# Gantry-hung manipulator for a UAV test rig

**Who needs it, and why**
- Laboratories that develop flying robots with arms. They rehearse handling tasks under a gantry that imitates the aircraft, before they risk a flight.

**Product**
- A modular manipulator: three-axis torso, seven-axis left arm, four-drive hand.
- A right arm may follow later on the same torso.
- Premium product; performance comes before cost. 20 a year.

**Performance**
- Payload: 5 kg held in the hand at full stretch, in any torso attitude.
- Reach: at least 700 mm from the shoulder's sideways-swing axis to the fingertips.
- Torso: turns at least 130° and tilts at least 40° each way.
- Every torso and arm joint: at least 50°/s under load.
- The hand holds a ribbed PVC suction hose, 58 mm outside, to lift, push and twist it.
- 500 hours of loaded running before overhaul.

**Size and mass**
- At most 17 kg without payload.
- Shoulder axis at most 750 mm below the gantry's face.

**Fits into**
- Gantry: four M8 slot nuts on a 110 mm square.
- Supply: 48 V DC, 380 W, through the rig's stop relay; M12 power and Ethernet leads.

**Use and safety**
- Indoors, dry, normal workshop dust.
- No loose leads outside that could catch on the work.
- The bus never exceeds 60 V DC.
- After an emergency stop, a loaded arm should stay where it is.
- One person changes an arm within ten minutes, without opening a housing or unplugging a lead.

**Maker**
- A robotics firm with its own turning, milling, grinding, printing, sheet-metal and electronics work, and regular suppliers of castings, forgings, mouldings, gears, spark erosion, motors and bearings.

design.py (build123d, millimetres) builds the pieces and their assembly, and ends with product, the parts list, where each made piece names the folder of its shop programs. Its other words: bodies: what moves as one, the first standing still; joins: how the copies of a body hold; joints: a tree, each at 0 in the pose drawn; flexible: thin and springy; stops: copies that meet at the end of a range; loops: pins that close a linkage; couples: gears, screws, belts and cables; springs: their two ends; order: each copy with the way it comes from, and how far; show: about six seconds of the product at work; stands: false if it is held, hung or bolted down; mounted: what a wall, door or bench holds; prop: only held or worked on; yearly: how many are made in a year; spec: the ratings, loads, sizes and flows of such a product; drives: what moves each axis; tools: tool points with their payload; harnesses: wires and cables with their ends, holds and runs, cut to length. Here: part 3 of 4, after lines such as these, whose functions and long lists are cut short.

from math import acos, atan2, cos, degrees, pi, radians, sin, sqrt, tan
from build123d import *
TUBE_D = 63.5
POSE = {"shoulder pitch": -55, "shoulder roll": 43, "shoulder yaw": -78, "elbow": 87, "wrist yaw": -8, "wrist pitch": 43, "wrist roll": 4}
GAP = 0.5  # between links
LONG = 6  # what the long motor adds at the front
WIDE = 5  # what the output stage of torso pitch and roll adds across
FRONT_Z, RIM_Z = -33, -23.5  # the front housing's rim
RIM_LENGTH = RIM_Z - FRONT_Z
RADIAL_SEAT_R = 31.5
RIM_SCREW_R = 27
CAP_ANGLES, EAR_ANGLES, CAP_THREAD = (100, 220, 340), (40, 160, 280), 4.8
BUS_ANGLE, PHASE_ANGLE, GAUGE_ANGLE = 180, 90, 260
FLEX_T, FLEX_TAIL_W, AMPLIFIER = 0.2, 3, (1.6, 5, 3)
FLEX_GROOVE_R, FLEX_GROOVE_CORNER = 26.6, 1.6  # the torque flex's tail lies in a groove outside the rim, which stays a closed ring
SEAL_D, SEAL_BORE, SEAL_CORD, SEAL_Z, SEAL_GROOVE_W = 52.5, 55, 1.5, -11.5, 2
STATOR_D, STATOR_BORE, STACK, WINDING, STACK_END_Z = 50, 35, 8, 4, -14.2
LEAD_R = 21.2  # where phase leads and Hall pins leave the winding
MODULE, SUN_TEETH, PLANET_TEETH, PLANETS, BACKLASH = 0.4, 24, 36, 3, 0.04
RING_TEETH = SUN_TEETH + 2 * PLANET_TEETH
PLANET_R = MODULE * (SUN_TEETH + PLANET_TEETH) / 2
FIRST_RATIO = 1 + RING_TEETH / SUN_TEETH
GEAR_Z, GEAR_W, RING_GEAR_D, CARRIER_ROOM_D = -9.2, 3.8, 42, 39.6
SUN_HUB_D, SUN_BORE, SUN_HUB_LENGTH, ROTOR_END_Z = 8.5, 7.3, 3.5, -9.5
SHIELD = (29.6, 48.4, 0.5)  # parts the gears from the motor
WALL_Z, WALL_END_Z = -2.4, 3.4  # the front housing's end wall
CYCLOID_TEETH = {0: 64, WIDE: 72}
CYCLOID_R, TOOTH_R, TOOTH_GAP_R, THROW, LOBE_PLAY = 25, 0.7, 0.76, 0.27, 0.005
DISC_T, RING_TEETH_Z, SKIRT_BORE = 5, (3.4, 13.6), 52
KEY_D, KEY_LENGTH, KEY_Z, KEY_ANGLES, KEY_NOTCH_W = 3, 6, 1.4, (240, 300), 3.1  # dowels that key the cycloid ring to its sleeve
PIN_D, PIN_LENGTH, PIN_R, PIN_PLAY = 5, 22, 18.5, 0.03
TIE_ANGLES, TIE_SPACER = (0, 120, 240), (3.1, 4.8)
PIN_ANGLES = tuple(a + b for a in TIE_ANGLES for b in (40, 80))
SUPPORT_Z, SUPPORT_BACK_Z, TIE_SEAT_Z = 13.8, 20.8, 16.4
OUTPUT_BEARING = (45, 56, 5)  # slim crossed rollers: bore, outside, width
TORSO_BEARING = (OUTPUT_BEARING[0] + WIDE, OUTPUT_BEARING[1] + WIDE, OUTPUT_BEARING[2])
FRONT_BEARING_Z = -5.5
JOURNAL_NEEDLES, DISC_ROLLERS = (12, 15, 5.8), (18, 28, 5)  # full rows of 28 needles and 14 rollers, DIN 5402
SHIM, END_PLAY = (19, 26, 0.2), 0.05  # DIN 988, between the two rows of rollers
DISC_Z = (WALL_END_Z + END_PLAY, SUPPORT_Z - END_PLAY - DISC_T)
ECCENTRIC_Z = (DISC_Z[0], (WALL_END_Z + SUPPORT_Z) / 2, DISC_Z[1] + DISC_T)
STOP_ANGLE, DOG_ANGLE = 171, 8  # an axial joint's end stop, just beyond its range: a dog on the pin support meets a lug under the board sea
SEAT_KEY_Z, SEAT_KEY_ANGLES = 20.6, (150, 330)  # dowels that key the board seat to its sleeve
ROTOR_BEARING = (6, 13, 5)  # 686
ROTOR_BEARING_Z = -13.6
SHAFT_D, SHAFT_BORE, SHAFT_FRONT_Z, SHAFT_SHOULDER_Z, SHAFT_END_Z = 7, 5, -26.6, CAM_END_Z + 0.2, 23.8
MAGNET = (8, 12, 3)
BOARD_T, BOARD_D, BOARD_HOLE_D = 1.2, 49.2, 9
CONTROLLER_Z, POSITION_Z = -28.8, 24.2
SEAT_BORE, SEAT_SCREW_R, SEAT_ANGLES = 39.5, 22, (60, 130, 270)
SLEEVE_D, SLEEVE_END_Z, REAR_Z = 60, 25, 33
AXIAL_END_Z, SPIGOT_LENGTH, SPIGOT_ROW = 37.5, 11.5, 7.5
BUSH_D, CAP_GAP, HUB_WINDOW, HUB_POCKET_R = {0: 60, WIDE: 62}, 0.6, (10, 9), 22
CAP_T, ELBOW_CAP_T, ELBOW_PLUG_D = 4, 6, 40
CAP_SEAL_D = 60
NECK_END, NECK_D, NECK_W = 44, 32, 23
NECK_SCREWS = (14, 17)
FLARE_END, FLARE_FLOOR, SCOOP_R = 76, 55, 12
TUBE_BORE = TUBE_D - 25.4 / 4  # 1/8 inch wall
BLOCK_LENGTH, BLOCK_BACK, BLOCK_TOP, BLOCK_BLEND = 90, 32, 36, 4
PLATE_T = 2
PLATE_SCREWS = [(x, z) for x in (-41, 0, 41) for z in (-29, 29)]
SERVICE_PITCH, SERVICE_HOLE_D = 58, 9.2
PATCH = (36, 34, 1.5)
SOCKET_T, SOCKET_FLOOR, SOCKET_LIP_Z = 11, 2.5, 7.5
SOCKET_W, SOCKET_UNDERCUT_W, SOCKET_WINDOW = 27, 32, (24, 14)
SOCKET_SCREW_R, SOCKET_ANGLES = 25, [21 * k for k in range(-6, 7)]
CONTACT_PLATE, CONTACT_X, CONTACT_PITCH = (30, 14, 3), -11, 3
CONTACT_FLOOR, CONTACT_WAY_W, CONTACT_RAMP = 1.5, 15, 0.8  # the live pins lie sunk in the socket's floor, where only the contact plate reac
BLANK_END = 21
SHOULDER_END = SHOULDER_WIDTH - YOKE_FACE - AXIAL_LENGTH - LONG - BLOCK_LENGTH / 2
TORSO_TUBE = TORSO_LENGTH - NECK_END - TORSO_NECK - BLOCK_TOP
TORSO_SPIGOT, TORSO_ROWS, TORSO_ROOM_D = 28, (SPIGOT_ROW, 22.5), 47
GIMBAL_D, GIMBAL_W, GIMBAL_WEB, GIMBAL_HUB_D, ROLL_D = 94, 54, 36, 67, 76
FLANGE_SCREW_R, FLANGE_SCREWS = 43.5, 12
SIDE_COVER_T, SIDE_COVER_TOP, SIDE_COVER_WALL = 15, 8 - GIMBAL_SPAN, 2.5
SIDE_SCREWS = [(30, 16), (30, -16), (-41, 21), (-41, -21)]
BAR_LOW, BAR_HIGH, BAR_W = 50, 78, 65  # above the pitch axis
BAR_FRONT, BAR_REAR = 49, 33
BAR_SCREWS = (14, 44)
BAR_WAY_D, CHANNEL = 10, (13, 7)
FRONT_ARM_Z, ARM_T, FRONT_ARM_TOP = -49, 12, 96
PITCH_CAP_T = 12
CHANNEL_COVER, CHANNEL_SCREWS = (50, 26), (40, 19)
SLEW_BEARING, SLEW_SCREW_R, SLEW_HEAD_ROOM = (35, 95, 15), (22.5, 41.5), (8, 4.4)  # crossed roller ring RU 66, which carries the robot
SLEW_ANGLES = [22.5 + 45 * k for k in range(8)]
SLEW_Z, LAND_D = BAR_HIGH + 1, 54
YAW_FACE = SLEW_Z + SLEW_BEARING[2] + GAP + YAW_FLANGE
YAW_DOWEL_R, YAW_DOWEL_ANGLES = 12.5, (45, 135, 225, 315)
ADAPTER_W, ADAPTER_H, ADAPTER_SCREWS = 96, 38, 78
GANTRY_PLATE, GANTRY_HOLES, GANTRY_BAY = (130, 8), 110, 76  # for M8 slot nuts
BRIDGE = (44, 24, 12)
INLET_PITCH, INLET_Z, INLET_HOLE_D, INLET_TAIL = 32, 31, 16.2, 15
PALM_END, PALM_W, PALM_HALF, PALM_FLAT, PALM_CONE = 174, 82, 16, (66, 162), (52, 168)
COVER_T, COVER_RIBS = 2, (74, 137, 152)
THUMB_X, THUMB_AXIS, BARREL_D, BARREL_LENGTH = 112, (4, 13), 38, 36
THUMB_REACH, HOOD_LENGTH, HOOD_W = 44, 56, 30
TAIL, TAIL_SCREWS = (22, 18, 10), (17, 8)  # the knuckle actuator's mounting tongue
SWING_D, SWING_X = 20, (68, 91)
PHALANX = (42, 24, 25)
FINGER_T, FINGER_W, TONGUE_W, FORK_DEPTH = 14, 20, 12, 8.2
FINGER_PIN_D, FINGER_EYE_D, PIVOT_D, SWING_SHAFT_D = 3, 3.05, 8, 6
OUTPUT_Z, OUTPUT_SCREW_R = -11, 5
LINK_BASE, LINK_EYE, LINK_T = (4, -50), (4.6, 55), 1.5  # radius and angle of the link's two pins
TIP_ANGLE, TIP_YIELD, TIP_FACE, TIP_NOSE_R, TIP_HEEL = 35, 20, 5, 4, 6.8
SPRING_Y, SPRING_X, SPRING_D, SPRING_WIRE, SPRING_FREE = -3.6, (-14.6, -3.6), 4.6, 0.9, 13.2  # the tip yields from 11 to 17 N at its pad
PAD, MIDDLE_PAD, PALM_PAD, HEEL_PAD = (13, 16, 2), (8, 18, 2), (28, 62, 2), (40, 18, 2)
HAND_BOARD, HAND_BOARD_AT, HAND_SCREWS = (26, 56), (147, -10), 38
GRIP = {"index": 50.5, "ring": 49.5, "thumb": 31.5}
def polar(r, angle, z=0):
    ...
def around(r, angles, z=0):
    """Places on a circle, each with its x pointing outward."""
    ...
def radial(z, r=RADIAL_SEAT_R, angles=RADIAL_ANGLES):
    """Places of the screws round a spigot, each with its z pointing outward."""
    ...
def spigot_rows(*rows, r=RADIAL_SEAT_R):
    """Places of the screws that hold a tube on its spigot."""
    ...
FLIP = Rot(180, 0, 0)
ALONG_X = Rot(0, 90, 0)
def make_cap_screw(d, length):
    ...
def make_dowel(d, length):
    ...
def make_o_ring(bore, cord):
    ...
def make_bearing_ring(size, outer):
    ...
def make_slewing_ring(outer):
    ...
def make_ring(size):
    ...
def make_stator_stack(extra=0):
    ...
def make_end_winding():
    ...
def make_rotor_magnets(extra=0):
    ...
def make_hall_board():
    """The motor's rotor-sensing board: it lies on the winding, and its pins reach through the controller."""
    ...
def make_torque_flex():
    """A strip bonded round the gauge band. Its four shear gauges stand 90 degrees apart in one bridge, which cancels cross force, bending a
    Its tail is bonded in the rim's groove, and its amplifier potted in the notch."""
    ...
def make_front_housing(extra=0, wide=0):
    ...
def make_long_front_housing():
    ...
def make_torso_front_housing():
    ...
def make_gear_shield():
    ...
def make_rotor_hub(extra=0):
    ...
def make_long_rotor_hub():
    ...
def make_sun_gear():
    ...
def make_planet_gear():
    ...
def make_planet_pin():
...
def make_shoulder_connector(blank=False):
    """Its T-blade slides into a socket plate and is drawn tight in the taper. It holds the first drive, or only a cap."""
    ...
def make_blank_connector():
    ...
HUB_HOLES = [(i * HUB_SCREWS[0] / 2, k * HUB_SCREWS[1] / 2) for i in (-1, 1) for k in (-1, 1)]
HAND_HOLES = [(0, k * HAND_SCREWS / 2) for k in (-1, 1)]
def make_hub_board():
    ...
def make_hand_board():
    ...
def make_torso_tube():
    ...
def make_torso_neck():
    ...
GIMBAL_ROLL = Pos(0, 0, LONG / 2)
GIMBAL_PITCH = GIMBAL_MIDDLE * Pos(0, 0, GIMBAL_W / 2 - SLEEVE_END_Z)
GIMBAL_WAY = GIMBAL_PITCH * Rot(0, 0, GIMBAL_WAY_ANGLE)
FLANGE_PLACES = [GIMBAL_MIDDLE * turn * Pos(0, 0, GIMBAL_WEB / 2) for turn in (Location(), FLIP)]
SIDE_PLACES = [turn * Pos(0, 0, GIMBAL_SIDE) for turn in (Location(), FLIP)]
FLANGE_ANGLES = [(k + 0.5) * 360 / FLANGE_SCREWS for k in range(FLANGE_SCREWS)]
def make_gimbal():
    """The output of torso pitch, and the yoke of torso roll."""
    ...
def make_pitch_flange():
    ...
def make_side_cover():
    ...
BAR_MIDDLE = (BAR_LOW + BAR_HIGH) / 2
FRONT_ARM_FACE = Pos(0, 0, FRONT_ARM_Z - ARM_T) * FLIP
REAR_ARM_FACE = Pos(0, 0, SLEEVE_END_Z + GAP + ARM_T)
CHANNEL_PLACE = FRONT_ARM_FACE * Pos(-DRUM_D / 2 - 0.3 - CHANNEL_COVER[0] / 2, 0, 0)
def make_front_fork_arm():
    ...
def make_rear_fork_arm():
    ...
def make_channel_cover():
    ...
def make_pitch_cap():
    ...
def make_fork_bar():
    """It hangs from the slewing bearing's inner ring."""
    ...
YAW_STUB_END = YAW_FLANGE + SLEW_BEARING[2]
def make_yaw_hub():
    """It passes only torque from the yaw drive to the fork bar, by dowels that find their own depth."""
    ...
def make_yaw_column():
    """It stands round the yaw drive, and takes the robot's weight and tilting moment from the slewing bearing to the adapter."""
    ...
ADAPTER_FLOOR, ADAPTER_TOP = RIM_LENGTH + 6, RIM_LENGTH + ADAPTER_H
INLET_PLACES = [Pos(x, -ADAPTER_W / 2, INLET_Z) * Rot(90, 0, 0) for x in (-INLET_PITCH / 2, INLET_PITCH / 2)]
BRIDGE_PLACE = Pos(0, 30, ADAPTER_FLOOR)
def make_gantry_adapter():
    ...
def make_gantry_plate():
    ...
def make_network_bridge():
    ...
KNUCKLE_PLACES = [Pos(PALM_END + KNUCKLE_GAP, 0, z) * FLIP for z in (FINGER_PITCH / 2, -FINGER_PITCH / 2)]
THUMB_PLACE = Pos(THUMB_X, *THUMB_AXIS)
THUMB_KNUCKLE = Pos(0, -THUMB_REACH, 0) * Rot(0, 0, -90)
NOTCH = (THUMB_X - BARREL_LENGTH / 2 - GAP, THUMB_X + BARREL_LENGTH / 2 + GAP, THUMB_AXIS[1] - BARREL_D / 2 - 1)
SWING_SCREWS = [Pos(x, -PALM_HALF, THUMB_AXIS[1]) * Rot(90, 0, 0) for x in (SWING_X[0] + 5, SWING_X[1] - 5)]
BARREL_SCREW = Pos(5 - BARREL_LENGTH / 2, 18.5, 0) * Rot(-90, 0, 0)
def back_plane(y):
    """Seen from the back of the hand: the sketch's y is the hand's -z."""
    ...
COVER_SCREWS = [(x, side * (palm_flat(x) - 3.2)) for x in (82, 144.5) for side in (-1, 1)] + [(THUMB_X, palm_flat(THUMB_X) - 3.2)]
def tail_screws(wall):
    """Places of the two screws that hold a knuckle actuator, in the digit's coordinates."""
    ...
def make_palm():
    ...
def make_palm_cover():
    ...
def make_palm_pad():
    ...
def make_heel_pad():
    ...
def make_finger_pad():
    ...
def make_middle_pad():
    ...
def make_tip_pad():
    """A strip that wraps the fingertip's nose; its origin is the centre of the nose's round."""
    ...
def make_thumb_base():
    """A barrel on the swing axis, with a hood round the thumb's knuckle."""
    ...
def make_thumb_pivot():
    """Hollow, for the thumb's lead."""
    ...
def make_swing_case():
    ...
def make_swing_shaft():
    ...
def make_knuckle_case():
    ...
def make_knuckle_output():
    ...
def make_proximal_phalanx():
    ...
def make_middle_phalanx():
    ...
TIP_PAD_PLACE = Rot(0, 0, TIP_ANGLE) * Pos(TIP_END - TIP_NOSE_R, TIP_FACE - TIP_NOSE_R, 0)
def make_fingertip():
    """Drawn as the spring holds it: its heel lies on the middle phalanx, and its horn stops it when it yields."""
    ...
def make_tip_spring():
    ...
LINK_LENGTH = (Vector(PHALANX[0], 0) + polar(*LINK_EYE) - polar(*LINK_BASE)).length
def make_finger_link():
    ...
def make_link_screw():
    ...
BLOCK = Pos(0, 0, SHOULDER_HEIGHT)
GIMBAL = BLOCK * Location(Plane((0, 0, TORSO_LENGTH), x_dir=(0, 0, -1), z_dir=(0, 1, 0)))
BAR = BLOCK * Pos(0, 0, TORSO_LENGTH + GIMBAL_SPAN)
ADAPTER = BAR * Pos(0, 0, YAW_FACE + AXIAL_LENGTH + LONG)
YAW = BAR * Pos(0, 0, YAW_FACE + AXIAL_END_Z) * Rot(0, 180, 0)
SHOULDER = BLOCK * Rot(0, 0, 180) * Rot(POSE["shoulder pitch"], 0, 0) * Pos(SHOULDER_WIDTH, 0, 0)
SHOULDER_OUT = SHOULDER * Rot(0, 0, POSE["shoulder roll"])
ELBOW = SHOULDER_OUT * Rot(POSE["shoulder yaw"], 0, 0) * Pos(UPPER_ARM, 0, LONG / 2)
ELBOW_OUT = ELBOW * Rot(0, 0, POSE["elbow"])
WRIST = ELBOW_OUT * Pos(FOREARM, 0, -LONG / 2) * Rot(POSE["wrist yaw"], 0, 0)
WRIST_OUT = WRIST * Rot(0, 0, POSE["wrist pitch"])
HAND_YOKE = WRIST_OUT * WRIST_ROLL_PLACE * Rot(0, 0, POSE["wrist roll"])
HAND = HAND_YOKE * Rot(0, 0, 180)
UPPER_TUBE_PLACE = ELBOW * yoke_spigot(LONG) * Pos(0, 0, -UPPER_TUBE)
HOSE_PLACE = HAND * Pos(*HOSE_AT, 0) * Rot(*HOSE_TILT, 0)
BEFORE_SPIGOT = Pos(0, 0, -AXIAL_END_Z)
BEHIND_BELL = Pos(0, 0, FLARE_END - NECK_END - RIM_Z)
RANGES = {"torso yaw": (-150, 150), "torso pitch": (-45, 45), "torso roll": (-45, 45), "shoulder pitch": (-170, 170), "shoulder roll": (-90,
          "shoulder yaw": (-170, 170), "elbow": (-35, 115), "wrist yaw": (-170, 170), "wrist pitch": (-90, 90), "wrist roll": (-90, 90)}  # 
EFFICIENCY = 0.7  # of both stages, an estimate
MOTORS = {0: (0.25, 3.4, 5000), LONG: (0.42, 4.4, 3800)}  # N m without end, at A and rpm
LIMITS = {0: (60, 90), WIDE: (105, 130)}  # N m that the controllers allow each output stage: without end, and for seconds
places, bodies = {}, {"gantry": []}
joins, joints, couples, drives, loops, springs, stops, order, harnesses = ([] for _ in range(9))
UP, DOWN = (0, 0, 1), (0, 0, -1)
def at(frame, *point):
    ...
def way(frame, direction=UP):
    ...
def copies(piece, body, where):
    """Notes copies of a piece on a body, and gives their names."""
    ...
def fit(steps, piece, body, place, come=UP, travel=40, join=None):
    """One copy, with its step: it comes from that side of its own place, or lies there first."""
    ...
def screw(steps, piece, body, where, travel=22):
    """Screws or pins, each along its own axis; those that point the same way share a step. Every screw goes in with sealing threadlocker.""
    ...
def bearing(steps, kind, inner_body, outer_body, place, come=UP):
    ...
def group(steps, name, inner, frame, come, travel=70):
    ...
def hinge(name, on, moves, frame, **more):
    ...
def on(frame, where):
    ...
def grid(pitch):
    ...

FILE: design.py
class Drive:
    """One joint: motor, planetary stage, cycloidal stage, bearings and boards. front is the housing's place, rear the output's."""

    def __init__(self, name, housed, output, front, rear, extra=0, wide=0, backwards=False, keyed=None):
        self.name, self.housed, self.output, self.front, self.rear, self.extra, self.wide = name, housed, output, front, rear, extra, wide
        self.nose = front * Pos(0, 0, -extra)
        self.cam, self.rotor, *self.discs = (f"{name} {part}" for part in ("cam", "rotor", "front disc", "rear disc"))
        self.sense, self.teeth, self.pin_r = -1 if backwards else 1, CYCLOID_TEETH[wide], PIN_R + wide / 2
        self.keyed = keyed or rear  # the cycloid ring's place, from which cam, planets and rotor take their angles
        mark = (front.inverse() * self.keyed * Pos(1, 0, 0)).position
        self.angle = (self.teeth * round(degrees(atan2(mark.Y, mark.X))) - 90) % 360
        self.crank = front * Rot(0, 0, self.angle)
        self.eccentrics = [front * Pos(polar(throw, self.angle, z)) for throw, z in zip((THROW, -THROW), DISC_Z)]
        hinge(name, *(housed, output)[::self.sense], front, range=[limit - POSE.get(name, 0) for limit in RANGES[name]])
        hinge(self.cam, housed, self.cam, self.z(ECCENTRIC_Z[1]))
        for disc, place in zip(self.discs, self.eccentrics):
            hinge(disc, self.cam, disc, place * Pos(0, 0, DISC_T / 2))
        hinge(self.rotor, housed, self.rotor, self.z(ROTOR_BEARING_Z - ROTOR_BEARING[2]))

    def sized(self, piece):
        return f"Long {piece.lower()}" if self.extra else piece

    def staged(self, piece):
        return f"Torso {piece.lower()}" if self.wide else piece

    def z(self, z):
        return self.front * Pos(0, 0, z)

    def mesh(self, follows, drive, ratio, *between):
        couples.append({"follows": follows, "drive": drive, "ratio": ratio, "between": list(between), "planet": True})

    def cartridge(self):
        """The front housing with pins, planetary stage and stator."""
        steps, aside, fixed, front = [], [], self.housed, self.front
        housing = self.housing = fit(steps, (self.staged if self.wide else self.sized)("Front housing"), fixed, front)
        fit(steps, "Needle race", fixed, self.z(WALL_Z), join=(housing, "press"))
        self.pins = screw(steps, "Support pin", fixed, on(front, around(self.pin_r, PIN_ANGLES, WALL_Z)))
        joins.extend([pin, housing, "press"] for pin in self.pins)
        fit(steps, "Sleeve seal", fixed, self.z(SEAL_Z))
        self.flex, = copies("Torque flex", fixed, [self.nose * Rot(0, 0, GAUGE_ANGLE)])
        steps.append({"put": [self.flex], "in_place": "wound"})
        joins.append([self.flex, housing, "glue"])
        fit(steps, "Journal needles", fixed, self.z(WALL_Z - 0.1))  # stuck in with grease
        ring = fit(steps, "Ring gear", fixed, front, DOWN, join=(housing, "press"))
        self.carrier = fit(aside, "Planet carrier", self.cam, self.crank)
        for k, place in enumerate(on(self.crank, around(PLANET_R, [360 * k / PLANETS for k in range(PLANETS)]))):
            body = f"{self.name} planet {k + 1}"
            self.planet = fit(aside, "Planet gear", body, place * Pos(0, 0, GEAR_Z) * Rot(0, 0, (180 - self.angle * RING_TEETH) / PLANET_TEETH), DOWN)
            fit(aside, "Planet pin", self.cam, place, DOWN, join=(self.carrier, "press"))
            hinge(body, self.cam, body, place * Pos(0, 0, GEAR_Z + GEAR_W / 2))
            self.mesh(body, self.cam, -RING_TEETH / PLANET_TEETH, self.planet, ring)
        group(steps, f"{self.name} planet set", aside, front, DOWN)
        fit(steps, "Gear shield", fixed, self.z(ROTOR_END_Z - SHIELD[2]), DOWN, join=(housing, "glue"))
        self.stator, = copies(self.sized("Stator"), fixed, [front])
        windings = copies(self.sized("Motor winding"), fixed, [self.z(STACK_END_Z), self.nose * Pos(0, 0, STACK_END_Z - STACK - WINDING)])
        self.winding = windings[1]
        steps.append({"put": [self.stator, *windings], "from": way(front, DOWN), "travel": 40})
        joins.append([self.stator, housing, "glue"])
        self.hall = fit(steps, "Hall board", fixed, self.nose, DOWN, join=(self.winding, "glue"))
        return steps

    def close_rear(self, steps, bush_in=None, hub=True):
        """Cycloidal stage, pin support and position board. The tie screws hold both bearings against the shoulders of their ground k5 seats."""
        fixed, front, aside = self.housed, self.front, []
        joins.append([bearing(steps, self.staged("Output bearing"), fixed, self.output, self.z(FRONT_BEARING_Z))[0], self.housing, "press"])
        flush = (SLEEVE_D + LONG if self.wide else SLEEVE_D if bush_in and not self.extra else TUBE_D) / 2 - 0.1
        joins.extend([key, self.sleeve, "press"] for key in screw(steps, "Key pin", self.output, on(self.keyed, radial(KEY_Z, flush - KEY_LENGTH, KEY_ANGLES)), 25 if self.output == "gimbal" else 7))
        ring = fit(steps, self.staged("Cycloid ring"), self.output, self.keyed, join=(self.sleeve, "glue"))  # the keys take the torque, retaining compound the play
        for body, place, over in zip(self.discs, self.eccentrics, (False, True)):
            if over:
                fit(steps, "Shim ring", self.cam, self.z(ECCENTRIC_Z[1] - SHIM[2] / 2))
            disc = fit(steps, self.staged("Cycloid disc"), body, *((place * Pos(0, 0, DISC_T) * FLIP, DOWN) if over else (place,)))
            fit(steps, "Disc rollers", body, place)
            if not over:
                fit(steps, "Cam", self.cam, self.crank, join=(self.carrier, "glue"))  # on its flats, with retaining compound
                self.mesh(self.cam, self.name, self.sense * self.teeth, disc, ring)
            self.mesh(body, self.cam, -1, disc, self.pins[-1])
        screw(steps, "Tie spacer", fixed, on(front, around(self.pin_r, TIE_ANGLES, WALL_END_Z)), 40)
        support = fit(aside, self.staged("Pin support"), fixed, front)
        self.shaft = fit(aside, "Wire shaft", fixed, front, DOWN, join=(support, "press"))
        fit(aside, "Needle race", fixed, self.z(SUPPORT_Z), DOWN, 50, join=(support, "press"))
        fit(aside, "Journal needles", fixed, self.z(SUPPORT_Z + 0.1), DOWN, 50)
        joins.append([bearing(aside, self.staged("Output bearing"), fixed, self.output, self.z(SUPPORT_Z), DOWN)[0], support, "press"])
        fit(aside, "Position magnet", fixed, self.z(SUPPORT_BACK_Z), join=(support, "glue"))
        group(steps, f"{self.name} pin support", aside, front, UP)
        screw(steps, "Screw M3x18", fixed, on(front, around(self.pin_r, TIE_ANGLES, TIE_SEAT_Z)), 40)
        if hub:
            fit(steps, self.staged("Rear hub"), self.output, self.rear, join=(self.sleeve, "press"))
        else:
            turned = POSE.get(self.name, 0)
            joins.extend([key, self.sleeve, "press"] for key in screw(steps, "Key pin", self.output, on(self.rear, radial(SEAT_KEY_Z, flush - KEY_LENGTH, SEAT_KEY_ANGLES)), 7))
            seat = fit(steps, "Board seat", self.output, front * Rot(0, 0, turned), join=(self.sleeve, "press"))  # with retaining compound
            stops.extend({"joint": self.name, "at": side * STOP_ANGLE - turned, "between": [seat, support]} for side in (-1, 1))
        if bush_in:
            fit(steps, self.staged("Steady bush"), fixed, front, join=(bush_in, "press"))
        self.position = fit(steps, "Position board", self.output, self.rear * Pos(0, 0, POSITION_Z))
        self.rear_done = screw(steps, "Screw M2x4", self.output, on(self.rear, around(SEAT_SCREW_R, SEAT_ANGLES, POSITION_Z + BOARD_T)))[-1]

    def close_front(self, steps):
        """Rotor and controller."""
        fixed, front, aside = self.housed, self.front, []
        hub = fit(aside, self.sized("Rotor hub"), self.rotor, front)
        sun = fit(aside, "Sun gear", self.rotor, front * Rot(0, 0, self.angle * FIRST_RATIO), join=(hub, "press"))  # with retaining compound
        for k in (1, 2):
            joins.append([bearing(aside, "Rotor bearing", fixed, self.rotor, self.z(ROTOR_BEARING_Z - k * ROTOR_BEARING[2]), DOWN)[1], hub, "press"])
        magnets = fit(aside, self.sized("Rotor magnets"), self.rotor, front, DOWN, join=(hub, "glue"))
        group(steps, f"{self.name} rotor set", aside, front, DOWN)
        self.mesh(self.rotor, self.cam, FIRST_RATIO, sun, self.planet)
        fit(steps, "Rotor collar", fixed, front, DOWN, join=(self.shaft, "press"))
        self.controller = fit(steps, "Controller board", fixed, self.nose * Pos(0, 0, CONTROLLER_Z) * FLIP, join=(self.hall, "solder"))
        self.front_done = screw(steps, "Screw M2x4", fixed, [self.nose * p * FLIP for p in around(RIM_SCREW_R, EAR_ANGLES, CONTROLLER_Z - BOARD_T)])[-1]
        self.liner = fit(steps, "Shaft liner", fixed, front, DOWN, 65, join=(self.shaft, "glue"))
        (torque, self.amps, rpm), (rated, peak), ratio = MOTORS[self.extra], LIMITS[self.wide], FIRST_RATIO * self.teeth
        drives.append({"joint": self.name, "by": [self.stator, magnets], "rated": min(round(torque * ratio * EFFICIENCY), rated), "peak": peak, "speed": int(6 * rpm / ratio)})

    def fasten(self, steps, size="Countersunk screw M3x6", r=RADIAL_SEAT_R):
        screw(steps, size, self.housed, on(self.nose, radial(RIM_Z - RIM_LENGTH / 2, r)), 12)

    def in_yoke(self, yoke, sleeve):
        """A hinge is built in its yoke, round the sleeve that lies there."""
        self.sleeve = sleeve
        group(order, f"{self.name} cartridge", self.cartridge(), self.front, DOWN)
        self.fasten(order, *(("Countersunk screw M3x12", ROLL_D / 2 - GAP) if self.wide else ("Countersunk screw M3x10", RADIAL_SEAT_R + 4) if self.extra else ()))
        self.close_rear(order, yoke)
        self.close_front(order)
        return self

    def in_socket(self, sleeve, place=None):
        """An axial joint is built aside, and goes into its socket whole."""
        steps = self.cartridge()
        self.sleeve, = copies(sleeve, self.output, [place or self.rear])
        steps.append({"put": [self.sleeve], "from": way(self.front), "travel": 70})
        self.close_rear(steps, hub=bool(place))
        self.close_front(steps)
        self.steps, self.whole = steps, group(order, f"{self.name} actuator", steps, self.front, UP)
        self.fasten(order)
        return self

    def caps(self, front="End cap", rear="End cap"):
        cap(front, self.housed, self.nose * Pos(0, 0, FRONT_Z) * FLIP)
        self.rear_cap(rear)

    def rear_cap(self, piece):
        """It turns with the hub and closes it on flange sealant, so that no seal slides there."""
        cap(piece, self.output, self.rear * Pos(0, 0, REAR_Z + CAP_GAP), o_ring=False)


def cap(piece, body, place, o_ring=True):
    height, size = {"Elbow cap": (ELBOW_CAP_T, "M2x10"), "Pitch cap": (PITCH_CAP_T, "M2x16")}.get(piece, (CAP_T, "M2x8"))
    if o_ring:
        fit(order, "Cap seal", body, place * Pos(0, 0, 0.45), travel=15)
    name = fit(order, piece, body, place, travel=15)
    screw(order, f"Countersunk screw {size}", body, on(place, around(RIM_SCREW_R, [-a for a in CAP_ANGLES], height - 0.1)))
    if piece == "Elbow cap":
        fit(order, "Elbow plug", body, place, join=(name, "glue"))


def spigot_screws(body, face, piece="Tube screw M3x6"):
    screw(order, piece, body, on(face, spigot_rows(-SPIGOT_ROW)), 12)


def on_neck(piece, body, face):
    name = fit(order, piece, body, face)
    screw(order, "Screw M4x20", body, on(face * Pos(0, 0, FLARE_FLOOR - NECK_END), grid(NECK_SCREWS[::-1])), 45)
    return name


def digit(name, body, knuckle):
    """A knuckle actuator turns the proximal phalanx, a crossed link curls the middle one, and the tip is sprung."""
    near, middle, far, tie = (f"{name} {part}" for part in ("proximal", "middle", "tip", "link"))
    first = Rot(0, 0, GRIP[name])
    anchor, pivot = Vector(polar(*LINK_BASE)), Vector(polar(PHALANX[0], GRIP[name]))
    back = anchor - pivot
    curl = degrees(atan2(back.Y, back.X) - acos((back.length ** 2 + LINK_EYE[0] ** 2 - LINK_LENGTH ** 2) / (2 * back.length * LINK_EYE[0]))) - LINK_EYE[1]
    second = Pos(pivot) * Rot(0, 0, curl)
    eye = (second * Pos(polar(*LINK_EYE))).position
    link = Pos(anchor) * Rot(0, 0, degrees(atan2((eye - anchor).Y, (eye - anchor).X))) * Pos(0, 0, FINGER_W / 2 + 0.25)
    first, second, link = knuckle * first, knuckle * second, knuckle * link
    third, steps = second * Pos(PHALANX[1], 0, 0), []
    unit = copies("Knuckle actuator", body, [knuckle]) + copies("Knuckle output", near, [first])
    steps.append({"put": unit})
    proximal = fit(steps, "Proximal phalanx", near, first, DOWN)
    screw(steps, "Countersunk screw M2x6", near, [first * p * FLIP for p in around(OUTPUT_SCREW_R, (0, 120, 240), OUTPUT_Z - 3)])
    fit(steps, "Finger pad", near, first * Pos(24, FINGER_T / 2, 0) * Rot(-90, 0, 0), join=(proximal, "glue"))
    phalanx = fit(steps, "Middle phalanx", middle, second, (1, 0, 0))
    spring = fit(steps, "Tip spring", middle, third * Pos(SPRING_X[0], SPRING_Y, 0) * ALONG_X)
    tip = fit(steps, "Fingertip", far, third, (1, 0, 0))
    joins.extend([pin, phalanx, "press"] for pin in screw(steps, "Finger pin", middle, [p * Pos(0, 0, -FINGER_W / 2) for p in (second, third)]))
    fit(steps, "Middle pad", middle, second * Pos(PHALANX[1] / 2, FINGER_T / 2, 0) * Rot(-90, 0, 0), travel=10, join=(phalanx, "glue"))
    fit(steps, "Tip pad", far, third * TIP_PAD_PLACE, (1, 0, 0), 20, join=(tip, "glue"))
    fit(steps, "Finger link", tie, link)
    fit(steps, "Link screw", body, knuckle * Pos(polar(*LINK_BASE, FINGER_W / 2)))
    fit(steps, "Link screw", middle, second * Pos(polar(*LINK_EYE, FINGER_W / 2)))
    hinge(name, body, near, knuckle * Pos(0, 0, -5), range=[-GRIP[name], 100 - GRIP[name]])
    hinge(middle, near, middle, second)
    hinge(tie, body, tie, link * Pos(0, 0, LINK_T / 2))
    hinge(far, middle, far, third, range=[-TIP_YIELD, 0])
    loops.append({"between": [tie, middle], "at": at(link, LINK_LENGTH, 0, LINK_T / 2), "axis": way(link)})
    stops.extend({"joint": far, "at": end, "between": [tip, phalanx]} for end in (-TIP_YIELD, 0))
    springs.append({"copy": spring, "from": [middle, at(third, SPRING_X[0], SPRING_Y, 0)], "to": [far, at(third, SPRING_X[1], SPRING_Y, 0)]})
    drives.append({"joint": name, "by": unit, "rated": 1.2, "peak": 2, "speed": 120})
    return steps, unit[0]


# ---------------------------------------------------------------- gantry adapter and torso
fit(order, "Gantry adapter", "gantry", ADAPTER)
yaw = Drive("torso yaw", "gantry", "fork", YAW, YAW, LONG).in_socket("Yaw sleeve")
YAW_HUB, SLEW = YAW * Pos(0, 0, AXIAL_END_Z), BAR * Pos(0, 0, SLEW_Z)
yaw_hub = fit(order, "Yaw hub", "fork", YAW_HUB)
spigot_screws("fork", YAW_HUB, "Countersunk screw M3x6")
dowels = screw(order, "Yaw dowel", "fork", on(YAW_HUB, around(YAW_DOWEL_R, YAW_DOWEL_ANGLES, YAW_STUB_END - PIN_LENGTH / 2)))
fit(order, "Yaw column", "gantry", SLEW * Pos(0, 0, SLEW_BEARING[2]), DOWN, 120)
screw(order, "Countersunk screw M4x16", "gantry", on(ADAPTER, around(SLEW_SCREW_R[1], SLEW_ANGLES, ADAPTER_FLOOR - 0.2)), 50)
bearing(order, "Slewing bearing", "fork", "gantry", SLEW, DOWN)
screw(order, "Screw M4x20", "gantry", [SLEW * p * FLIP for p in around(SLEW_SCREW_R[1], SLEW_ANGLES, SLEW_HEAD_ROOM[1])], 30)
bar = fit(order, "Fork bar", "fork", BAR, DOWN)
joins.extend([dowel, *seat] for dowel in dowels for seat in ((yaw_hub, "press"), (bar, "glue")))  # retaining compound takes their play in the bar
screw(order, "Screw M4x35", "fork", [BAR * p * FLIP for p in around(SLEW_SCREW_R[0], SLEW_ANGLES, BAR_LOW + SLEW_HEAD_ROOM[1])], 45)
for piece, place in zip(("Power inlet", "Ethernet socket"), on(ADAPTER, INLET_PLACES)):
    fit(order, piece, "gantry", place)
    fit(order, "Inlet nut", "gantry", place * Pos(0, 0, -3), DOWN, INLET_TAIL)
fit(order, "Network bridge", "gantry", ADAPTER * BRIDGE_PLACE)
bridge_done = screw(order, "Screw M3x6", "gantry", on(ADAPTER * BRIDGE_PLACE, [(side * (BRIDGE[0] / 2 + 4), 0, 2) for side in (-1, 1)]), 40)[-1]
FORK = GIMBAL * GIMBAL_PITCH
fit(order, "Front fork arm", "fork", FORK, DOWN)
screw(order, "Countersunk screw M5x20", "fork", on(FORK * FRONT_ARM_FACE * Pos(-BAR_MIDDLE, 0, 0), grid(BAR_SCREWS)))
pitch = Drive("torso pitch", "fork", "gimbal", FORK, GIMBAL * GIMBAL_WAY, LONG, WIDE, keyed=FORK).in_socket("Gimbal", GIMBAL)
for place in on(GIMBAL, FLANGE_PLACES):
    fit(pitch.steps, "Pitch flange", "gimbal", place)
    screw(pitch.steps, "Countersunk screw M2x8", "gimbal", on(place, around(FLANGE_SCREW_R, FLANGE_ANGLES, 4)))
rear_arm = []
fit(rear_arm, "Steady bush", "fork", FORK, join=(fit(rear_arm, "Rear fork arm", "fork", FORK), "press"))
group(order, "rear arm", rear_arm, FORK, UP)
screw(order, "Countersunk screw M5x16", "fork", on(FORK * REAR_ARM_FACE * Pos(-BAR_MIDDLE, 0, 0), grid(BAR_SCREWS)))
ROLL = GIMBAL * GIMBAL_ROLL
roll = Drive("torso roll", "gimbal", "torso", ROLL, ROLL, LONG, WIDE).in_yoke("Gimbal-1", fit(order, "Torso hinge sleeve", "torso", ROLL, (1, 0, 0), 80))
on_neck("Torso neck", "torso", ROLL * neck_face(LONG))
fit(order, "Torso tube", "torso", BLOCK * Pos(0, 0, BLOCK_TOP), DOWN)
screw(order, "Tube screw M3x8", "torso", on(BLOCK, spigot_rows(*(BLOCK_TOP + TORSO_TUBE - z for z in TORSO_ROWS))), 12)

# ---------------------------------------------------------------- shoulder block
fit(order, "Shoulder block", "torso", BLOCK, DOWN)
screw(order, "Tube screw M3x8", "torso", on(BLOCK, spigot_rows(*(BLOCK_TOP + z for z in TORSO_ROWS))), 12)
fit(order, "Hub board", "torso", BLOCK * HUB_PLACE, travel=60)
hub_done = screw(order, "Screw M2x4", "torso", on(BLOCK * HUB_PLACE * Pos(0, 0, BOARD_T), HUB_HOLES), 60)[-1]

for piece, face in (("Blank connector", BLOCK * SPARE_FACE), ("Shoulder connector", BLOCK * ARM_FACE)):
    socket, blade = fit(order, "Socket plate", "torso", face), []
    screw(order, "Screw M3x14", "torso", on(face, around(SOCKET_SCREW_R, SOCKET_ANGLES, SOCKET_T - 3.2)))
    fit(order, "Contact block", "torso", face, join=(socket, "glue"))
    if piece == "Blank connector":
        fit(order, piece, "torso", face, (-1, 0, 0), 70)
    else:
        fit(blade, "Contact plate", "torso", face * Pos(CONTACT_X, 0, CONTACT_Z), DOWN, join=(fit(blade, piece, "torso", face), "glue"))
        group(order, "arm root", blade, face, (-1, 0, 0))
    screw(order, "Screw M3x20", "torso", on(face, draw_screws()), 25)
    fit(order, "Set screw M3x16", "torso", face * LOCK_PLACE)
cap("End cap", "torso", BLOCK * SPARE_FACE * Pos(0, 0, BLANK_END))

# ---------------------------------------------------------------- arm
a1 = Drive("shoulder pitch", "torso", "shoulder", BLOCK * ARM_FACE * Pos(0, 0, SHOULDER_END - RIM_Z + LONG), SHOULDER * yoke_spigot() * BEFORE_SPIGOT, LONG).in_socket("Long axial sleeve")
yoke = fit(order, "Yoke", "shoulder", SHOULDER, (1, 0, 0))
spigot_screws("shoulder", SHOULDER * yoke_spigot())
a2 = Drive("shoulder roll", "shoulder", "shoulder neck", SHOULDER, SHOULDER_OUT).in_yoke(yoke, fit(order, "Hinge sleeve", "shoulder neck", SHOULDER_OUT, (1, 0, 0), 70))
on_neck("Flared connector", "shoulder neck", SHOULDER_OUT * neck_face())
a3 = Drive("shoulder yaw", "shoulder neck", "upper arm", SHOULDER_OUT * neck_face() * BEHIND_BELL, UPPER_TUBE_PLACE * BEFORE_SPIGOT).in_socket("Axial sleeve")
fit(order, "Upper arm tube", "upper arm", UPPER_TUBE_PLACE)
spigot_screws("upper arm", UPPER_TUBE_PLACE)
yoke = fit(order, "Elbow yoke", "upper arm", ELBOW, (1, 0, 0))
spigot_screws("upper arm", ELBOW * yoke_spigot(LONG))
a4 = Drive("elbow", "upper arm", "elbow neck", ELBOW, ELBOW_OUT, LONG).in_yoke(yoke, fit(order, "Long hinge sleeve", "elbow neck", ELBOW_OUT, (0, -1, 0), 80))
on_neck("Flared connector", "elbow neck", ELBOW_OUT * neck_face(LONG))
a5 = Drive("wrist yaw", "elbow neck", "forearm", ELBOW_OUT * neck_face(LONG) * BEHIND_BELL, WRIST * yoke_spigot() * BEFORE_SPIGOT).in_socket("Axial sleeve")
yoke = fit(order, "Yoke", "forearm", WRIST, (1, 0, 0))
spigot_screws("forearm", WRIST * yoke_spigot())
a6 = Drive("wrist pitch", "forearm", "wrist", WRIST, WRIST_OUT).in_yoke(yoke, fit(order, "Wrist cross", "wrist", WRIST_OUT, (1, 0, 0), 70))
a7 = Drive("wrist roll", "hand", "wrist", HAND_YOKE, WRIST_OUT * WRIST_ROLL_PLACE, backwards=True).in_yoke(fit(order, "Yoke", "hand", HAND_YOKE, (-1, 0, 0), 70), "Wrist cross-1")

# ---------------------------------------------------------------- hand
palm = fit(order, "Palm", "hand", HAND, (1, 0, 0))
spigot_screws("hand", HAND_YOKE * yoke_spigot(), "Countersunk screw M3x6")
knuckles = []
for finger, place in zip(("index", "ring"), on(HAND, KNUCKLE_PLACES)):
    finger_steps, actuator = digit(finger, "hand", place)
    group(order, f"{finger} finger", finger_steps, place, (1, 0, 0), 30)
    screw(order, "Countersunk screw M2.5x16", "hand", on(place, tail_screws(PALM_HALF)))
    knuckles.append((actuator, place))
THUMB, thumb_steps = HAND * THUMB_PLACE, []
fit(thumb_steps, "Thumb base", "thumb base", THUMB)
swing = copies("Swing actuator", "hand", [HAND]) + copies("Swing shaft", "thumb base", [HAND])
thumb_steps.append({"put": swing, "from": way(HAND, (-1, 0, 0)), "travel": 20})
fit(thumb_steps, "Set screw M3x16", "thumb base", THUMB * BARREL_SCREW)
group(order, "thumb swing set", thumb_steps, HAND, (0, 1, 0), 80)
screw(order, "Countersunk screw M3x10", "hand", on(HAND, SWING_SCREWS))
fit(order, "Thumb pivot", "hand", HAND * Pos(NOTCH[1], *THUMB_AXIS) * ALONG_X, travel=13, join=(palm, "press"))
order[-1] = {"put": order[-1]["put"], "path": [[13 * v for v in way(HAND, (1, 0, 0))], [30 * v for v in way(HAND, (0, 1, 0))]]}
hinge("thumb swing", "hand", "thumb base", THUMB * Rot(0, -90, 0), range=[0, 90])
drives.append({"joint": "thumb swing", "by": swing, "rated": 1.2, "peak": 2, "speed": 120})
finger_steps, actuator = digit("thumb", "thumb base", THUMB * THUMB_KNUCKLE)
group(order, "thumb digit", finger_steps, THUMB * THUMB_KNUCKLE, (1, 0, 0), 40)
screw(order, "Countersunk screw M2.5x16", "thumb base", on(THUMB * THUMB_KNUCKLE, tail_screws(HOOD_W / 2)))
knuckles.append((actuator, THUMB * THUMB_KNUCKLE))
fit(order, "Palm pad", "hand", HAND * Pos(NOTCH[1] + 4 + PALM_PAD[0] / 2, -PALM_HALF, 0) * Rot(90, 0, 0), travel=15, join=(palm, "glue"))
fit(order, "Heel pad", "hand", HAND * Pos(THUMB_X, -PALM_HALF, NOTCH[2] - 4 - HEEL_PAD[1] / 2) * Rot(90, 0, 0), travel=15, join=(palm, "glue"))
HAND_BOARD_PLACE = HAND * Location(back_plane(HAND_BOARD_AT[1])) * Pos(HAND_BOARD_AT[0], 0, 0)
fit(order, "Hand board", "hand", HAND_BOARD_PLACE)
hand_done = screw(order, "Screw M2x4", "hand", on(HAND_BOARD_PLACE * Pos(0, 0, BOARD_T), HAND_HOLES), 35)[-1]

# ---------------------------------------------------------------- covers, once all is wired
BACK = HAND * Location(back_plane(PALM_HALF))
fit(order, "Palm cover", "hand", BACK)
screw(order, "Countersunk screw M2x6", "hand", on(BACK * Pos(0, 0, COVER_T), COVER_SCREWS))
a2.caps(rear="Bright end cap")
a4.caps("Elbow cap", "Elbow cap")
a6.caps()
a7.caps()
PLATE, plate_steps = BLOCK * BACK_FACE * Pos(0, 0, PLATE_T), []
plate = fit(plate_steps, "Back plate", "torso", BLOCK * BACK_FACE)
SERVICE_PLACES = on(PLATE, [(side * SERVICE_PITCH / 2, 0) for side in (-1, 1)])
for place in SERVICE_PLACES:
    fit(plate_steps, "Service socket", "torso", place)
    fit(plate_steps, "Service nut", "torso", place * Pos(0, 0, -PLATE_T) * Rot(0, 0, 30), DOWN)
fit(plate_steps, "Marker patch", "torso", PLATE * Pos(0, 9), join=(plate, "glue"))
group(order, "back plate set", plate_steps, PLATE, UP)
screw(order, "Countersunk screw M2x8", "torso", on(PLATE, PLATE_SCREWS))
for place in on(GIMBAL, SIDE_PLACES):
    fit(order, "Side cover", "gimbal", place)
    screw(order, "Screw M2.5x16", "gimbal", on(place * Pos(0, 0, SIDE_COVER_T - 3), SIDE_SCREWS), 30)
cap("Pitch cap", "fork", FORK * FRONT_ARM_FACE)
pitch.rear_cap("Pitch cap")
fit(order, "Channel cover", "fork", FORK * CHANNEL_PLACE)
screw(order, "Countersunk screw M2x8", "fork", on(FORK * CHANNEL_PLACE * Pos(0, 0, PLATE_T), grid(CHANNEL_SCREWS)))
fit(order, "Gantry plate", "gantry", ADAPTER * Pos(0, 0, ADAPTER_TOP))
screw(order, "Countersunk screw M5x20", "gantry", on(ADAPTER * Pos(0, 0, ADAPTER_TOP + GANTRY_PLATE[1] - 0.2), grid((ADAPTER_SCREWS,) * 2)))
fit(order, "Hose", "hose", HOSE_PLACE, DOWN, 220)
joints.append({"name": "hose", "type": "slide", "on": "hand", "moves": "hose", "at": at(HOSE_PLACE), "axis": way(HOSE_PLACE, DOWN), "range": [0, 220], "loose": True})

# ================================================================ wiring
# 48 V comes through the power inlet from the gantry's supply, which has a slow 8 A fuse; the host shares these 380 W among the joints.
# The rig's stop button opens the contactor ahead of that inlet, and so cuts every drive. Each controller sees the bus fall, stops its motor
#   and drops a relay that shorts the winding. The joints have no holding brakes: without power a loaded arm creeps down at 2 to 4 degrees a second.
#   A chopper on the hub board burns what the drives feed back, and keeps the bus under 56 V.
# The bus (48 V and ground on two wires each, and a twisted CAN pair) runs from the network bridge through the hollow shafts of all ten joints to the
#   hand. Bridge and hand board terminate it. The hub board fuses each arm at 6.3 A, fast, and the service sockets at 1 A.
# Each controller makes 12 V for its gates and 3.3 V for its sensors. Its bridge drives the motor (3.4 or 4.4 A, and 5.6 A at most for seconds).
#   Phase leads and Hall board are soldered into it; the torque gauge has a plug; the position board is read by three wires through the shaft.
# The wires are fixed in each shaft by its liner, and take the joint's turn in a spiral behind the position board.
# The hand board makes 12 V, 4 A, for the four hand actuators (0.6 A each, 1 A at peak, fused at 1.5 A), which have their drivers and sensors inside.
BUS = ["+48V", "+48V", "GND", "GND", "CANH", "CANL"]
BUNDLE_R = 1.6
TORSO_AMPS, ARM_AMPS, HAND_AMPS = 4, 3.2, 0.6  # in each wire
THROUGH = BUS + ["+3V3", "SDA", "SCL"]
PHASES, GAUGE = ["U", "V", "W"], ["+3V3", "GND", "TORQUE", "TORQUE_REF"]
GAUGE_LEAD = (FLEX_GROOVE_R - AMPLIFIER[0] / 2, 0, CONTROLLER_Z - 2.4)  # where the wires leave the amplifier
SERVICE, ETHERNET = ["+48V_SERVICE", "GND", "CANH", "CANL"], ["TX+", "RX+", "TX-", "RX-"]
DIGITS = [[f"+12V_{name}", "GND", "CANH", "CANL"] for name in ("INDEX", "RING", "THUMB", "SWING")]
COLOURS = {"GND": "black", "CANH": "yellow", "CANL": "green", "+3V3": "orange", "SDA": "blue", "SCL": "white", "U": "brown", "V": "blue", "W": "grey",
           "TORQUE": "green", "TORQUE_REF": "white", "TX+": "yellow", "RX+": "white", "TX-": "orange", "RX-": "blue"}


def plug(board, ref, **more):
    return {"board": board, "ref": ref, **more}


def bus_plug(board, ref, **more):
    """Molex Pico-Lock 2.0, which latches; its contacts take up to AWG20, and 4.5 A each on AWG22."""
    return plug(board, ref, amps=4.5, mm2=0.52, **more)


def end(copy, by, frame, point, out, row=(1, 0, 0), **more):
    return {"on": copy, "by": by, "at": at(frame, *point), "out": way(frame, out), "row": way(frame, row), **more}


def tape(copy, frame, point, along=UP, **more):
    return {"by": "tape", "on": copy, "at": at(frame, *point), "along": way(frame, along), **more}


def via(frame, *points):
    return [at(frame, *p) for p in points]


def harness(name, after, first, run, second, nets, power, amps, signal="AWG30 PTFE", cover=None):
    """Pin to like pin; supply, ground and phases take the thicker wire."""
    heavy = lambda net: net.startswith(("+48V", "+12V", "GND")) or net in PHASES
    wires = [[net, f"a.{k}", f"b.{k}", f"{power if heavy(net) else signal} {COLOURS.get(net, 'red')}", amps if heavy(net) else 0.05] for k, net in enumerate(nets, 1)]
    harnesses.append({"name": name, "after": after, "ends": {"a": first, "b": second}, "runs": [{"via": ["a", *run, "b"], **({"cover": cover} if cover else {})}], "wires": wires})


def link(name, after, first, run, second, amps=ARM_AMPS):
    """The bus from one board to the next; its second housing goes on after threading."""
    harness(name, after, first, run, {**second, "fitted_in_place": True}, BUS, "AWG22 PTFE", amps, "AWG26 PTFE", "twisted")


def out_of_neck(drive):
    return via(drive.rear, *(neck_way(length, drive.wide) for length in (-5, 4, 15))) + via(drive.rear * neck_face(drive.extra), (-8, 0, 2), (-8, 0, 10))


def into_yoke(drive):
    start, stop = (Vector(p) for p in yoke_way(drive.extra))
    return via(drive.front, start, (start + stop) / 2, stop)


def spiral(drive):
    """Once round the axis, from the shaft's mouth to the position board's socket."""
    return via(drive.rear, *(polar(r, angle, POSITION_Z + z) for r, angle, z in ((5, 200, 7), (9, 280, 7.5), (12, 340, 7.5), (15, 40, 7.5), (18, 90, 7.5), (20.5, 135, 7), (21, 165, 5))))


for d in (yaw, pitch, roll, a1, a2, a3, a4, a5, a6, a7):
    title = d.name.capitalize()
    harness(f"{title} shaft", d.liner, bus_plug(d.controller, "J2"), [45 if d.extra else 37, "liner", 85 if d in (a1, a3, a5) else 98, *spiral(d)], bus_plug(d.position, "J1", fitted_in_place=True),
            THROUGH, "AWG22 PTFE flex", TORSO_AMPS if d.name.startswith("torso") else ARM_AMPS, "AWG26 PTFE flex")
    harnesses[-1]["holds"] = {"liner": {"by": d.liner, "at": at(d.z((SHAFT_FRONT_Z + SHAFT_END_Z) / 2)), "along": way(d.front)}}
    harness(f"{title} phases", d.front_done, end(d.winding, "lead", d.nose, polar(LEAD_R, PHASE_ANGLE, STACK_END_Z - STACK - WINDING), DOWN, (-1, 0, 0), pitch=1.5),
            [22.5, *via(d.nose, *(polar(r, PHASE_ANGLE, FRONT_Z - 1.2) for r in (17, 10)))], plug(d.controller, "J3", by="solder", out=way(d.nose, DOWN)), PHASES, "AWG22 PTFE", d.amps)
    harness(f"{title} gauge", d.front_done, end(d.flex, "lead", d.nose * Rot(0, 0, GAUGE_ANGLE), GAUGE_LEAD, (-1, 0, 0), (0, 1, 0), pitch=0.9), [8],
            plug(d.controller, "J4"), GAUGE, "AWG32 PTFE", 0.05, "AWG32 PTFE")

BRIDGE_TOP = ADAPTER * BRIDGE_PLACE * Pos(0, 0, BRIDGE[2])
for piece, place, by, x, nets, wire in (("Power inlet", INLET_PLACES[0], "Micro-Fit 2x2", -14, BUS[:4], "AWG22 PTFE"), ("Ethernet socket", INLET_PLACES[1], "JST GH 4", 16, ETHERNET, "AWG26 PTFE")):
    harness(piece, bridge_done, end(f"{piece}-1", "solder", ADAPTER * place, (0, 0, -INLET_TAIL), DOWN, pitch=2.5), [79], end("Network bridge-1", by, BRIDGE_TOP, (x, 5, 0), UP), nets, wire, 4, wire)
link("Bridge to torso yaw", bridge_done, end("Network bridge-1", "Micro-Fit 2x3", BRIDGE_TOP, (0, -7, 0), UP), [55, *via(ADAPTER, (6, 14, 34), (18, 2, 20), (21, 0, 12))], bus_plug(yaw.controller, "J1"), TORSO_AMPS)
CHANNEL_Z = FRONT_ARM_Z - ARM_T + CHANNEL[1] - BUNDLE_R
link("Torso yaw to pitch", pitch.whole, bus_plug(yaw.position, "J2", after=yaw.whole),
     [140, *via(BAR, (-21, 0, YAW_FACE + 4), (-12, 0, YAW_FACE - 2), (0, 0, YAW_FACE - 12), (0, 0, BAR_HIGH - 5), (12, 0, BAR_MIDDLE), (BAR_FRONT, 0, BAR_MIDDLE)),
      "tape", 40, *via(FORK, (-21, 0, -44))], bus_plug(pitch.controller, "J1"), TORSO_AMPS)
harnesses[-1]["holds"] = {"tape": tape("Front fork arm-1", FORK, (-40, 0, CHANNEL_Z), (1, 0, 0))}
link("Torso pitch to roll", roll.front_done, bus_plug(pitch.position, "J2"), [80, *via(pitch.rear, *(neck_way(length, WIDE) for length in (-2, 12, 30))), *via(GIMBAL, (-36, -3, -33), (-27, 0, -33.5))], bus_plug(roll.controller, "J1"), TORSO_AMPS)
link("Torso roll to hub", "Torso tube-1", bus_plug(roll.position, "J2"), [80, *out_of_neck(roll), "neck", 165, "tube", 110, *via(BLOCK, (0, 3, BLOCK_TOP + 5), (0, 3, 24))],
     bus_plug("Hub board-1", "J1", after=hub_done), TORSO_AMPS)
harnesses[-1]["holds"] = {"neck": tape("Torso neck-1", BLOCK, (0, TORSO_ROOM_D / 2 - BUNDLE_R, BLOCK_TOP + TORSO_TUBE - TORSO_SPIGOT + 7), after="Torso neck-1"),
                          "tube": tape("Torso tube-1", BLOCK, (0, TUBE_BORE / 2 - BUNDLE_R, BLOCK_TOP + 55))}
for k, (side, face) in enumerate((("RIGHT", SPARE_FACE), ("LEFT", ARM_FACE))):
    harness(f"Hub to {side.lower()} socket", f"Contact block-{k + 1}", bus_plug("Hub board-1", f"J{3 - k}", keyed="it goes pin to pin, either way round"), [45],
            end(f"Contact block-{k + 1}", "lead", BLOCK * face, (0, 0, 0), DOWN, pitch=2), [f"+48V_{side}"] * 2 + BUS[2:], "AWG22 PTFE", ARM_AMPS, "AWG26 PTFE")
harness("Blade to shoulder pitch", "Contact plate-1", end("Contact plate-1", "lead", BLOCK * ARM_FACE, (CONTACT_X, 0, CONTACT_Z + CONTACT_PLATE[2]), UP, (0, 1, 0), pitch=2), [60, *via(BLOCK * ARM_FACE, (-2, 10, 11.5), (-13, 17, 11.5), (-21, 4, 11.5))],
        bus_plug(a1.controller, "J1"), BUS, "AWG22 PTFE", ARM_AMPS, "AWG26 PTFE")
for tube, bend, length in ((a1, a2, 36), (a3, a4, 150), (a5, a6, 36)):
    link(f"{tube.name.capitalize()} to {bend.name}", bend.front_done, bus_plug(tube.position, "J2", after=tube.whole), [length, *via(tube.rear, (21.5, 0, 29.5)), *into_yoke(bend)], bus_plug(bend.controller, "J1"))
for bend, tube in ((a2, a3), (a4, a5)):
    link(f"{bend.name.capitalize()} to {tube.name}", tube.whole, bus_plug(tube.controller, "J1", after=tube.front_done),
         [70, *via(bend.rear * neck_face(bend.extra), (-20.5, 0, 20), (-15, 0, 15.5)), *out_of_neck(bend)[::-1]], bus_plug(bend.position, "J2"))
link("Wrist pitch to roll", a7.front_done, bus_plug(a6.position, "J2"), [60, *via(WRIST_OUT, *(wrist_way(part) for part in (-0.1, 0.2, 0.5, 0.8, 1.1)))], bus_plug(a7.position, "J2"))
link("Wrist roll to hand", hand_done, plug("Hand board-1", "J1"), [145, *via(HAND, (132, 9, -14), (110, 3, -16), (75, 0, -7), (58, 0, -6), (47, 0, -15)), *into_yoke(a7)], bus_plug(a7.controller, "J1"), HAND_AMPS)
for k, place in enumerate(SERVICE_PLACES):
    harness(f"Service socket {k + 1}", hub_done, plug("Hub board-1", f"J{4 + k}"), [85], end(f"Service socket-{k + 1}", "solder", place, (0, 0, -7), DOWN, pitch=1.4), SERVICE, "AWG28 PTFE", 0.5)
for k, (name, (actuator, place)) in enumerate(zip(GRIP, knuckles)):
    run = [55, *via(THUMB, (0, -8, 0), (6, 0, 0), (BARREL_LENGTH / 2 + 3, 0, 0))] if name == "thumb" else [28, *via(place, (-TAIL[0] - 9, -10, 4))]
    harness(f"{name.capitalize()} lead", hand_done, end(actuator, "lead", place, (-TAIL[0], 0, 0), (-1, 0, 0), UP, pitch=1), run,
            plug("Hand board-1", f"J{2 + k}", fitted_in_place=name == "thumb", keyed="any socket will do: they share one bus"), DIGITS[k], "AWG28 flex", 0.6, "AWG30 flex")
harness("Thumb swing lead", hand_done, end(swing[0], "lead", HAND, (SWING_X[0] + 8, THUMB_AXIS[0], THUMB_AXIS[1] - SWING_D / 2), DOWN, pitch=1), [100, *via(HAND, (88, 9, -12), (130, 12, -12), (146, 8, -9))],
        plug("Hand board-1", "J5", keyed="any socket will do: they share one bus"), DIGITS[3], "AWG28 flex", 0.6, "AWG30 flex")


def placed(piece, shape):
    return [place * shape for place in places[piece]]


if __name__ == "__main__":
    assembly = Compound(children=[
        *placed("Gantry plate", make_gantry_plate()),  # Gantry plate
        *placed("Gantry adapter", make_gantry_adapter()),  # Gantry adapter
        *placed("Yaw sleeve", make_long_axial_sleeve()),  # Yaw sleeve
        *placed("Yaw hub", make_yaw_hub()),  # Yaw hub
        *placed("Yaw column", make_yaw_column()),  # Yaw column
        *placed("Fork bar", make_fork_bar()),  # Fork bar
        *placed("Front fork arm", make_front_fork_arm()),  # Front fork arm
        *placed("Rear fork arm", make_rear_fork_arm()),  # Rear fork arm
        *placed("Channel cover", make_channel_cover()),  # Channel cover
        *placed("Pitch cap", make_pitch_cap()),  # Pitch cap
        *placed("Gimbal", make_gimbal()),  # Gimbal
        *placed("Pitch flange", make_pitch_flange()),  # Pitch flange
        *placed("Side cover", make_side_cover()),  # Side cover
        *placed("Torso neck", make_torso_neck()),  # Torso neck
        *placed("Torso tube", make_torso_tube()),  # Torso tube
        *placed("Shoulder block", make_shoulder_block()),  # Shoulder block
        *placed("Back plate", make_back_plate()),  # Back plate
        *placed("Socket plate", make_socket_plate()),  # Socket plate
        *placed("Blank connector", make_blank_connector()),  # Blank connector
        *placed("Shoulder connector", make_shoulder_connector()),  # Shoulder connector
        *placed("Long axial sleeve", make_long_axial_sleeve()),  # Long axial sleeve
        *placed("Axial sleeve", make_axial_sleeve()),  # Axial sleeve
        *placed("Upper arm tube", make_upper_arm_tube()),  # Upper arm tube
        *placed("Yoke", make_yoke()),  # Yoke
        *placed("Elbow yoke", make_elbow_yoke()),  # Elbow yoke
        *placed("Hinge sleeve", make_hinge_sleeve()),  # Hinge sleeve
        *placed("Long hinge sleeve", make_long_hinge_sleeve()),  # Long hinge sleeve
        *placed("Torso hinge sleeve", make_torso_hinge_sleeve()),  # Torso hinge sleeve
        *placed("Wrist cross", make_wrist_cross()),  # Wrist cross
        *placed("Flared connector", make_flared_connector()),  # Flared connector
        *placed("End cap", make_end_cap()),  # End cap
        *placed("Bright end cap", make_end_cap()),  # Bright end cap
        *placed("Elbow cap", make_elbow_cap()),  # Elbow cap
        *placed("Elbow plug", make_elbow_plug()),  # Elbow plug
        *placed("Front housing", make_front_housing()),  # Front housing
        *placed("Long front housing", make_long_front_housing()),  # Long front housing
        *placed("Torso front housing", make_torso_front_housing()),  # Torso front housing
        *placed("Gear shield", make_gear_shield()),  # Gear shield
        *placed("Rotor hub", make_rotor_hub()),  # Rotor hub
        *placed("Long rotor hub", make_long_rotor_hub()),  # Long rotor hub
        *placed("Rotor collar", make_rotor_collar()),  # Rotor collar
        *placed("Sun gear", make_sun_gear()),  # Sun gear
        *placed("Planet gear", make_planet_gear()),  # Planet gear
        *placed("Planet pin", make_planet_pin()),  # Planet pin
        *placed("Ring gear", make_ring_gear()),  # Ring gear
        *placed("Planet carrier", make_planet_carrier()),  # Planet carrier
        *placed("Cam", make_cam()),  # Cam
        *placed("Needle race", make_needle_race()),  # Needle race
        *placed("Cycloid disc", make_cycloid_disc()),  # Cycloid disc
        *placed("Torso cycloid disc", make_torso_cycloid_disc()),  # Torso cycloid disc
        *placed("Cycloid ring", make_cycloid_ring()),  # Cycloid ring
        *placed("Torso cycloid ring", make_torso_cycloid_ring()),  # Torso cycloid ring
        *placed("Pin support", make_pin_support()),  # Pin support
        *placed("Torso pin support", make_torso_pin_support()),  # Torso pin support
        *placed("Tie spacer", make_tie_spacer()),  # Tie spacer
        *placed("Wire shaft", make_wire_shaft()),  # Wire shaft
        *placed("Board seat", make_board_seat()),  # Board seat
        *placed("Rear hub", make_rear_hub()),  # Rear hub
        *placed("Torso rear hub", make_torso_rear_hub()),  # Torso rear hub
        *placed("Steady bush", make_steady_bush()),  # Steady bush
        *placed("Torso steady bush", make_torso_steady_bush()),  # Torso steady bush
        *placed("Controller board", make_controller_board()),  # Controller board
        *placed("Position board", make_position_board()),  # Position board
        *placed("Hub board", make_hub_board()),  # Hub board
        *placed("Hand board", make_hand_board()),  # Hand board
        *placed("Palm", make_palm()),  # Palm
        *placed("Palm cover", make_palm_cover()),  # Palm cover
        *placed("Palm pad", make_palm_pad()),  # Palm pad
        *placed("Heel pad", make_heel_pad()),  # Heel pad
        *placed("Thumb base", make_thumb_base()),  # Thumb base
        *placed("Thumb pivot", make_thumb_pivot()),  # Thumb pivot
        *placed("Proximal phalanx", make_proximal_phalanx()),  # Proximal phalanx
        *placed("Middle phalanx", make_middle_phalanx()),  # Middle phalanx
        *placed("Fingertip", make_fingertip()),  # Fingertip
        *placed("Finger link", make_finger_link()),  # Finger link
        *placed("Tip spring", make_tip_spring()),  # Tip spring
        *placed("Finger pad", make_finger_pad()),  # Finger pad
        *placed("Middle pad", make_middle_pad()),  # Middle pad
        *placed("Tip pad", make_tip_pad()),  # Tip pad
        *placed("Stator", make_stator_stack()),  # Stator
        *placed("Motor winding", make_end_winding()),  # Motor winding
        *placed("Rotor magnets", make_rotor_magnets()),  # Rotor magnets
        *placed("Long stator", make_stator_stack(LONG)),  # Long stator
        *placed("Long motor winding", make_end_winding()),  # Long motor winding
        *placed("Long rotor magnets", make_rotor_magnets(LONG)),  # Long rotor magnets
        *placed("Hall board", make_hall_board()),  # Hall board
        *placed("Torque flex", make_torque_flex()),  # Torque flex
        *placed("Shaft liner", make_shaft_liner()),  # Shaft liner
        *placed("Position magnet", make_ring(MAGNET)),  # Position magnet
        *placed("Output bearing inner ring", make_bearing_ring(OUTPUT_BEARING, outer=False)),  # Output bearing inner ring
        *placed("Output bearing outer ring", make_bearing_ring(OUTPUT_BEARING, outer=True)),  # Output bearing outer ring
        *placed("Torso output bearing inner ring", make_bearing_ring(TORSO_BEARING, outer=False)),  # Torso output bearing inner ring
        *placed("Torso output bearing outer ring", make_bearing_ring(TORSO_BEARING, outer=True)),  # Torso output bearing outer ring
        *placed("Slewing bearing inner ring", make_slewing_ring(outer=False)),  # Slewing bearing inner ring
        *placed("Slewing bearing outer ring", make_slewing_ring(outer=True)),  # Slewing bearing outer ring
        *placed("Rotor bearing inner ring", make_bearing_ring(ROTOR_BEARING, outer=False)),  # Rotor bearing inner ring
        *placed("Rotor bearing outer ring", make_bearing_ring(ROTOR_BEARING, outer=True)),  # Rotor bearing outer ring
        *placed("Journal needles", make_ring(JOURNAL_NEEDLES)),  # Journal needles
        *placed("Disc rollers", make_ring(DISC_ROLLERS)),  # Disc rollers
        *placed("Shim ring", make_ring(SHIM)),  # Shim ring
        *placed("Key pin", make_dowel(KEY_D, KEY_LENGTH)),  # Key pin
        *placed("Support pin", make_dowel(PIN_D, PIN_LENGTH)),  # Support pin
        *placed("Yaw dowel", make_dowel(PIN_D, PIN_LENGTH)),  # Yaw dowel
        *placed("Finger pin", make_dowel(FINGER_PIN_D, FINGER_W)),  # Finger pin
        *placed("Sleeve seal", make_o_ring(SEAL_D, SEAL_CORD)),  # Sleeve seal
        *placed("Cap seal", make_o_ring(CAP_SEAL_D, SEAL_CORD)),  # Cap seal
        *placed("Knuckle actuator", make_knuckle_case()),  # Knuckle actuator
        *placed("Knuckle output", make_knuckle_output()),  # Knuckle output
        *placed("Swing actuator", make_swing_case()),  # Swing actuator
        *placed("Swing shaft", make_swing_shaft()),  # Swing shaft
        *placed("Link screw", make_link_screw()),  # Link screw
        *placed("Network bridge", make_network_bridge()),  # Network bridge
        *placed("Contact block", make_contact_insert((*SOCKET_WINDOW, CONTACT_FLOOR), sprung=True)),  # Contact block
        *placed("Contact plate", make_contact_insert(CONTACT_PLATE)),  # Contact plate
        *placed("Power inlet", make_panel_socket(20, 4, 16, INLET_TAIL, 12, 9)),  # Power inlet
        *placed("Ethernet socket", make_panel_socket(20, 4, 16, INLET_TAIL, 12, 9)),  # Ethernet socket
        *placed("Inlet nut", make_panel_nut(16, 19, 3)),  # Inlet nut
        *placed("Service socket", make_panel_socket(11, 8, 9, 7, 6.4, 5)),  # Service socket
        *placed("Service nut", make_panel_nut(9, 11, 2)),  # Service nut
        *placed("Marker patch", make_pad(PATCH)),  # Marker patch
        *placed("Screw M2x4", make_cap_screw(2, 4)),  # Screw M2x4
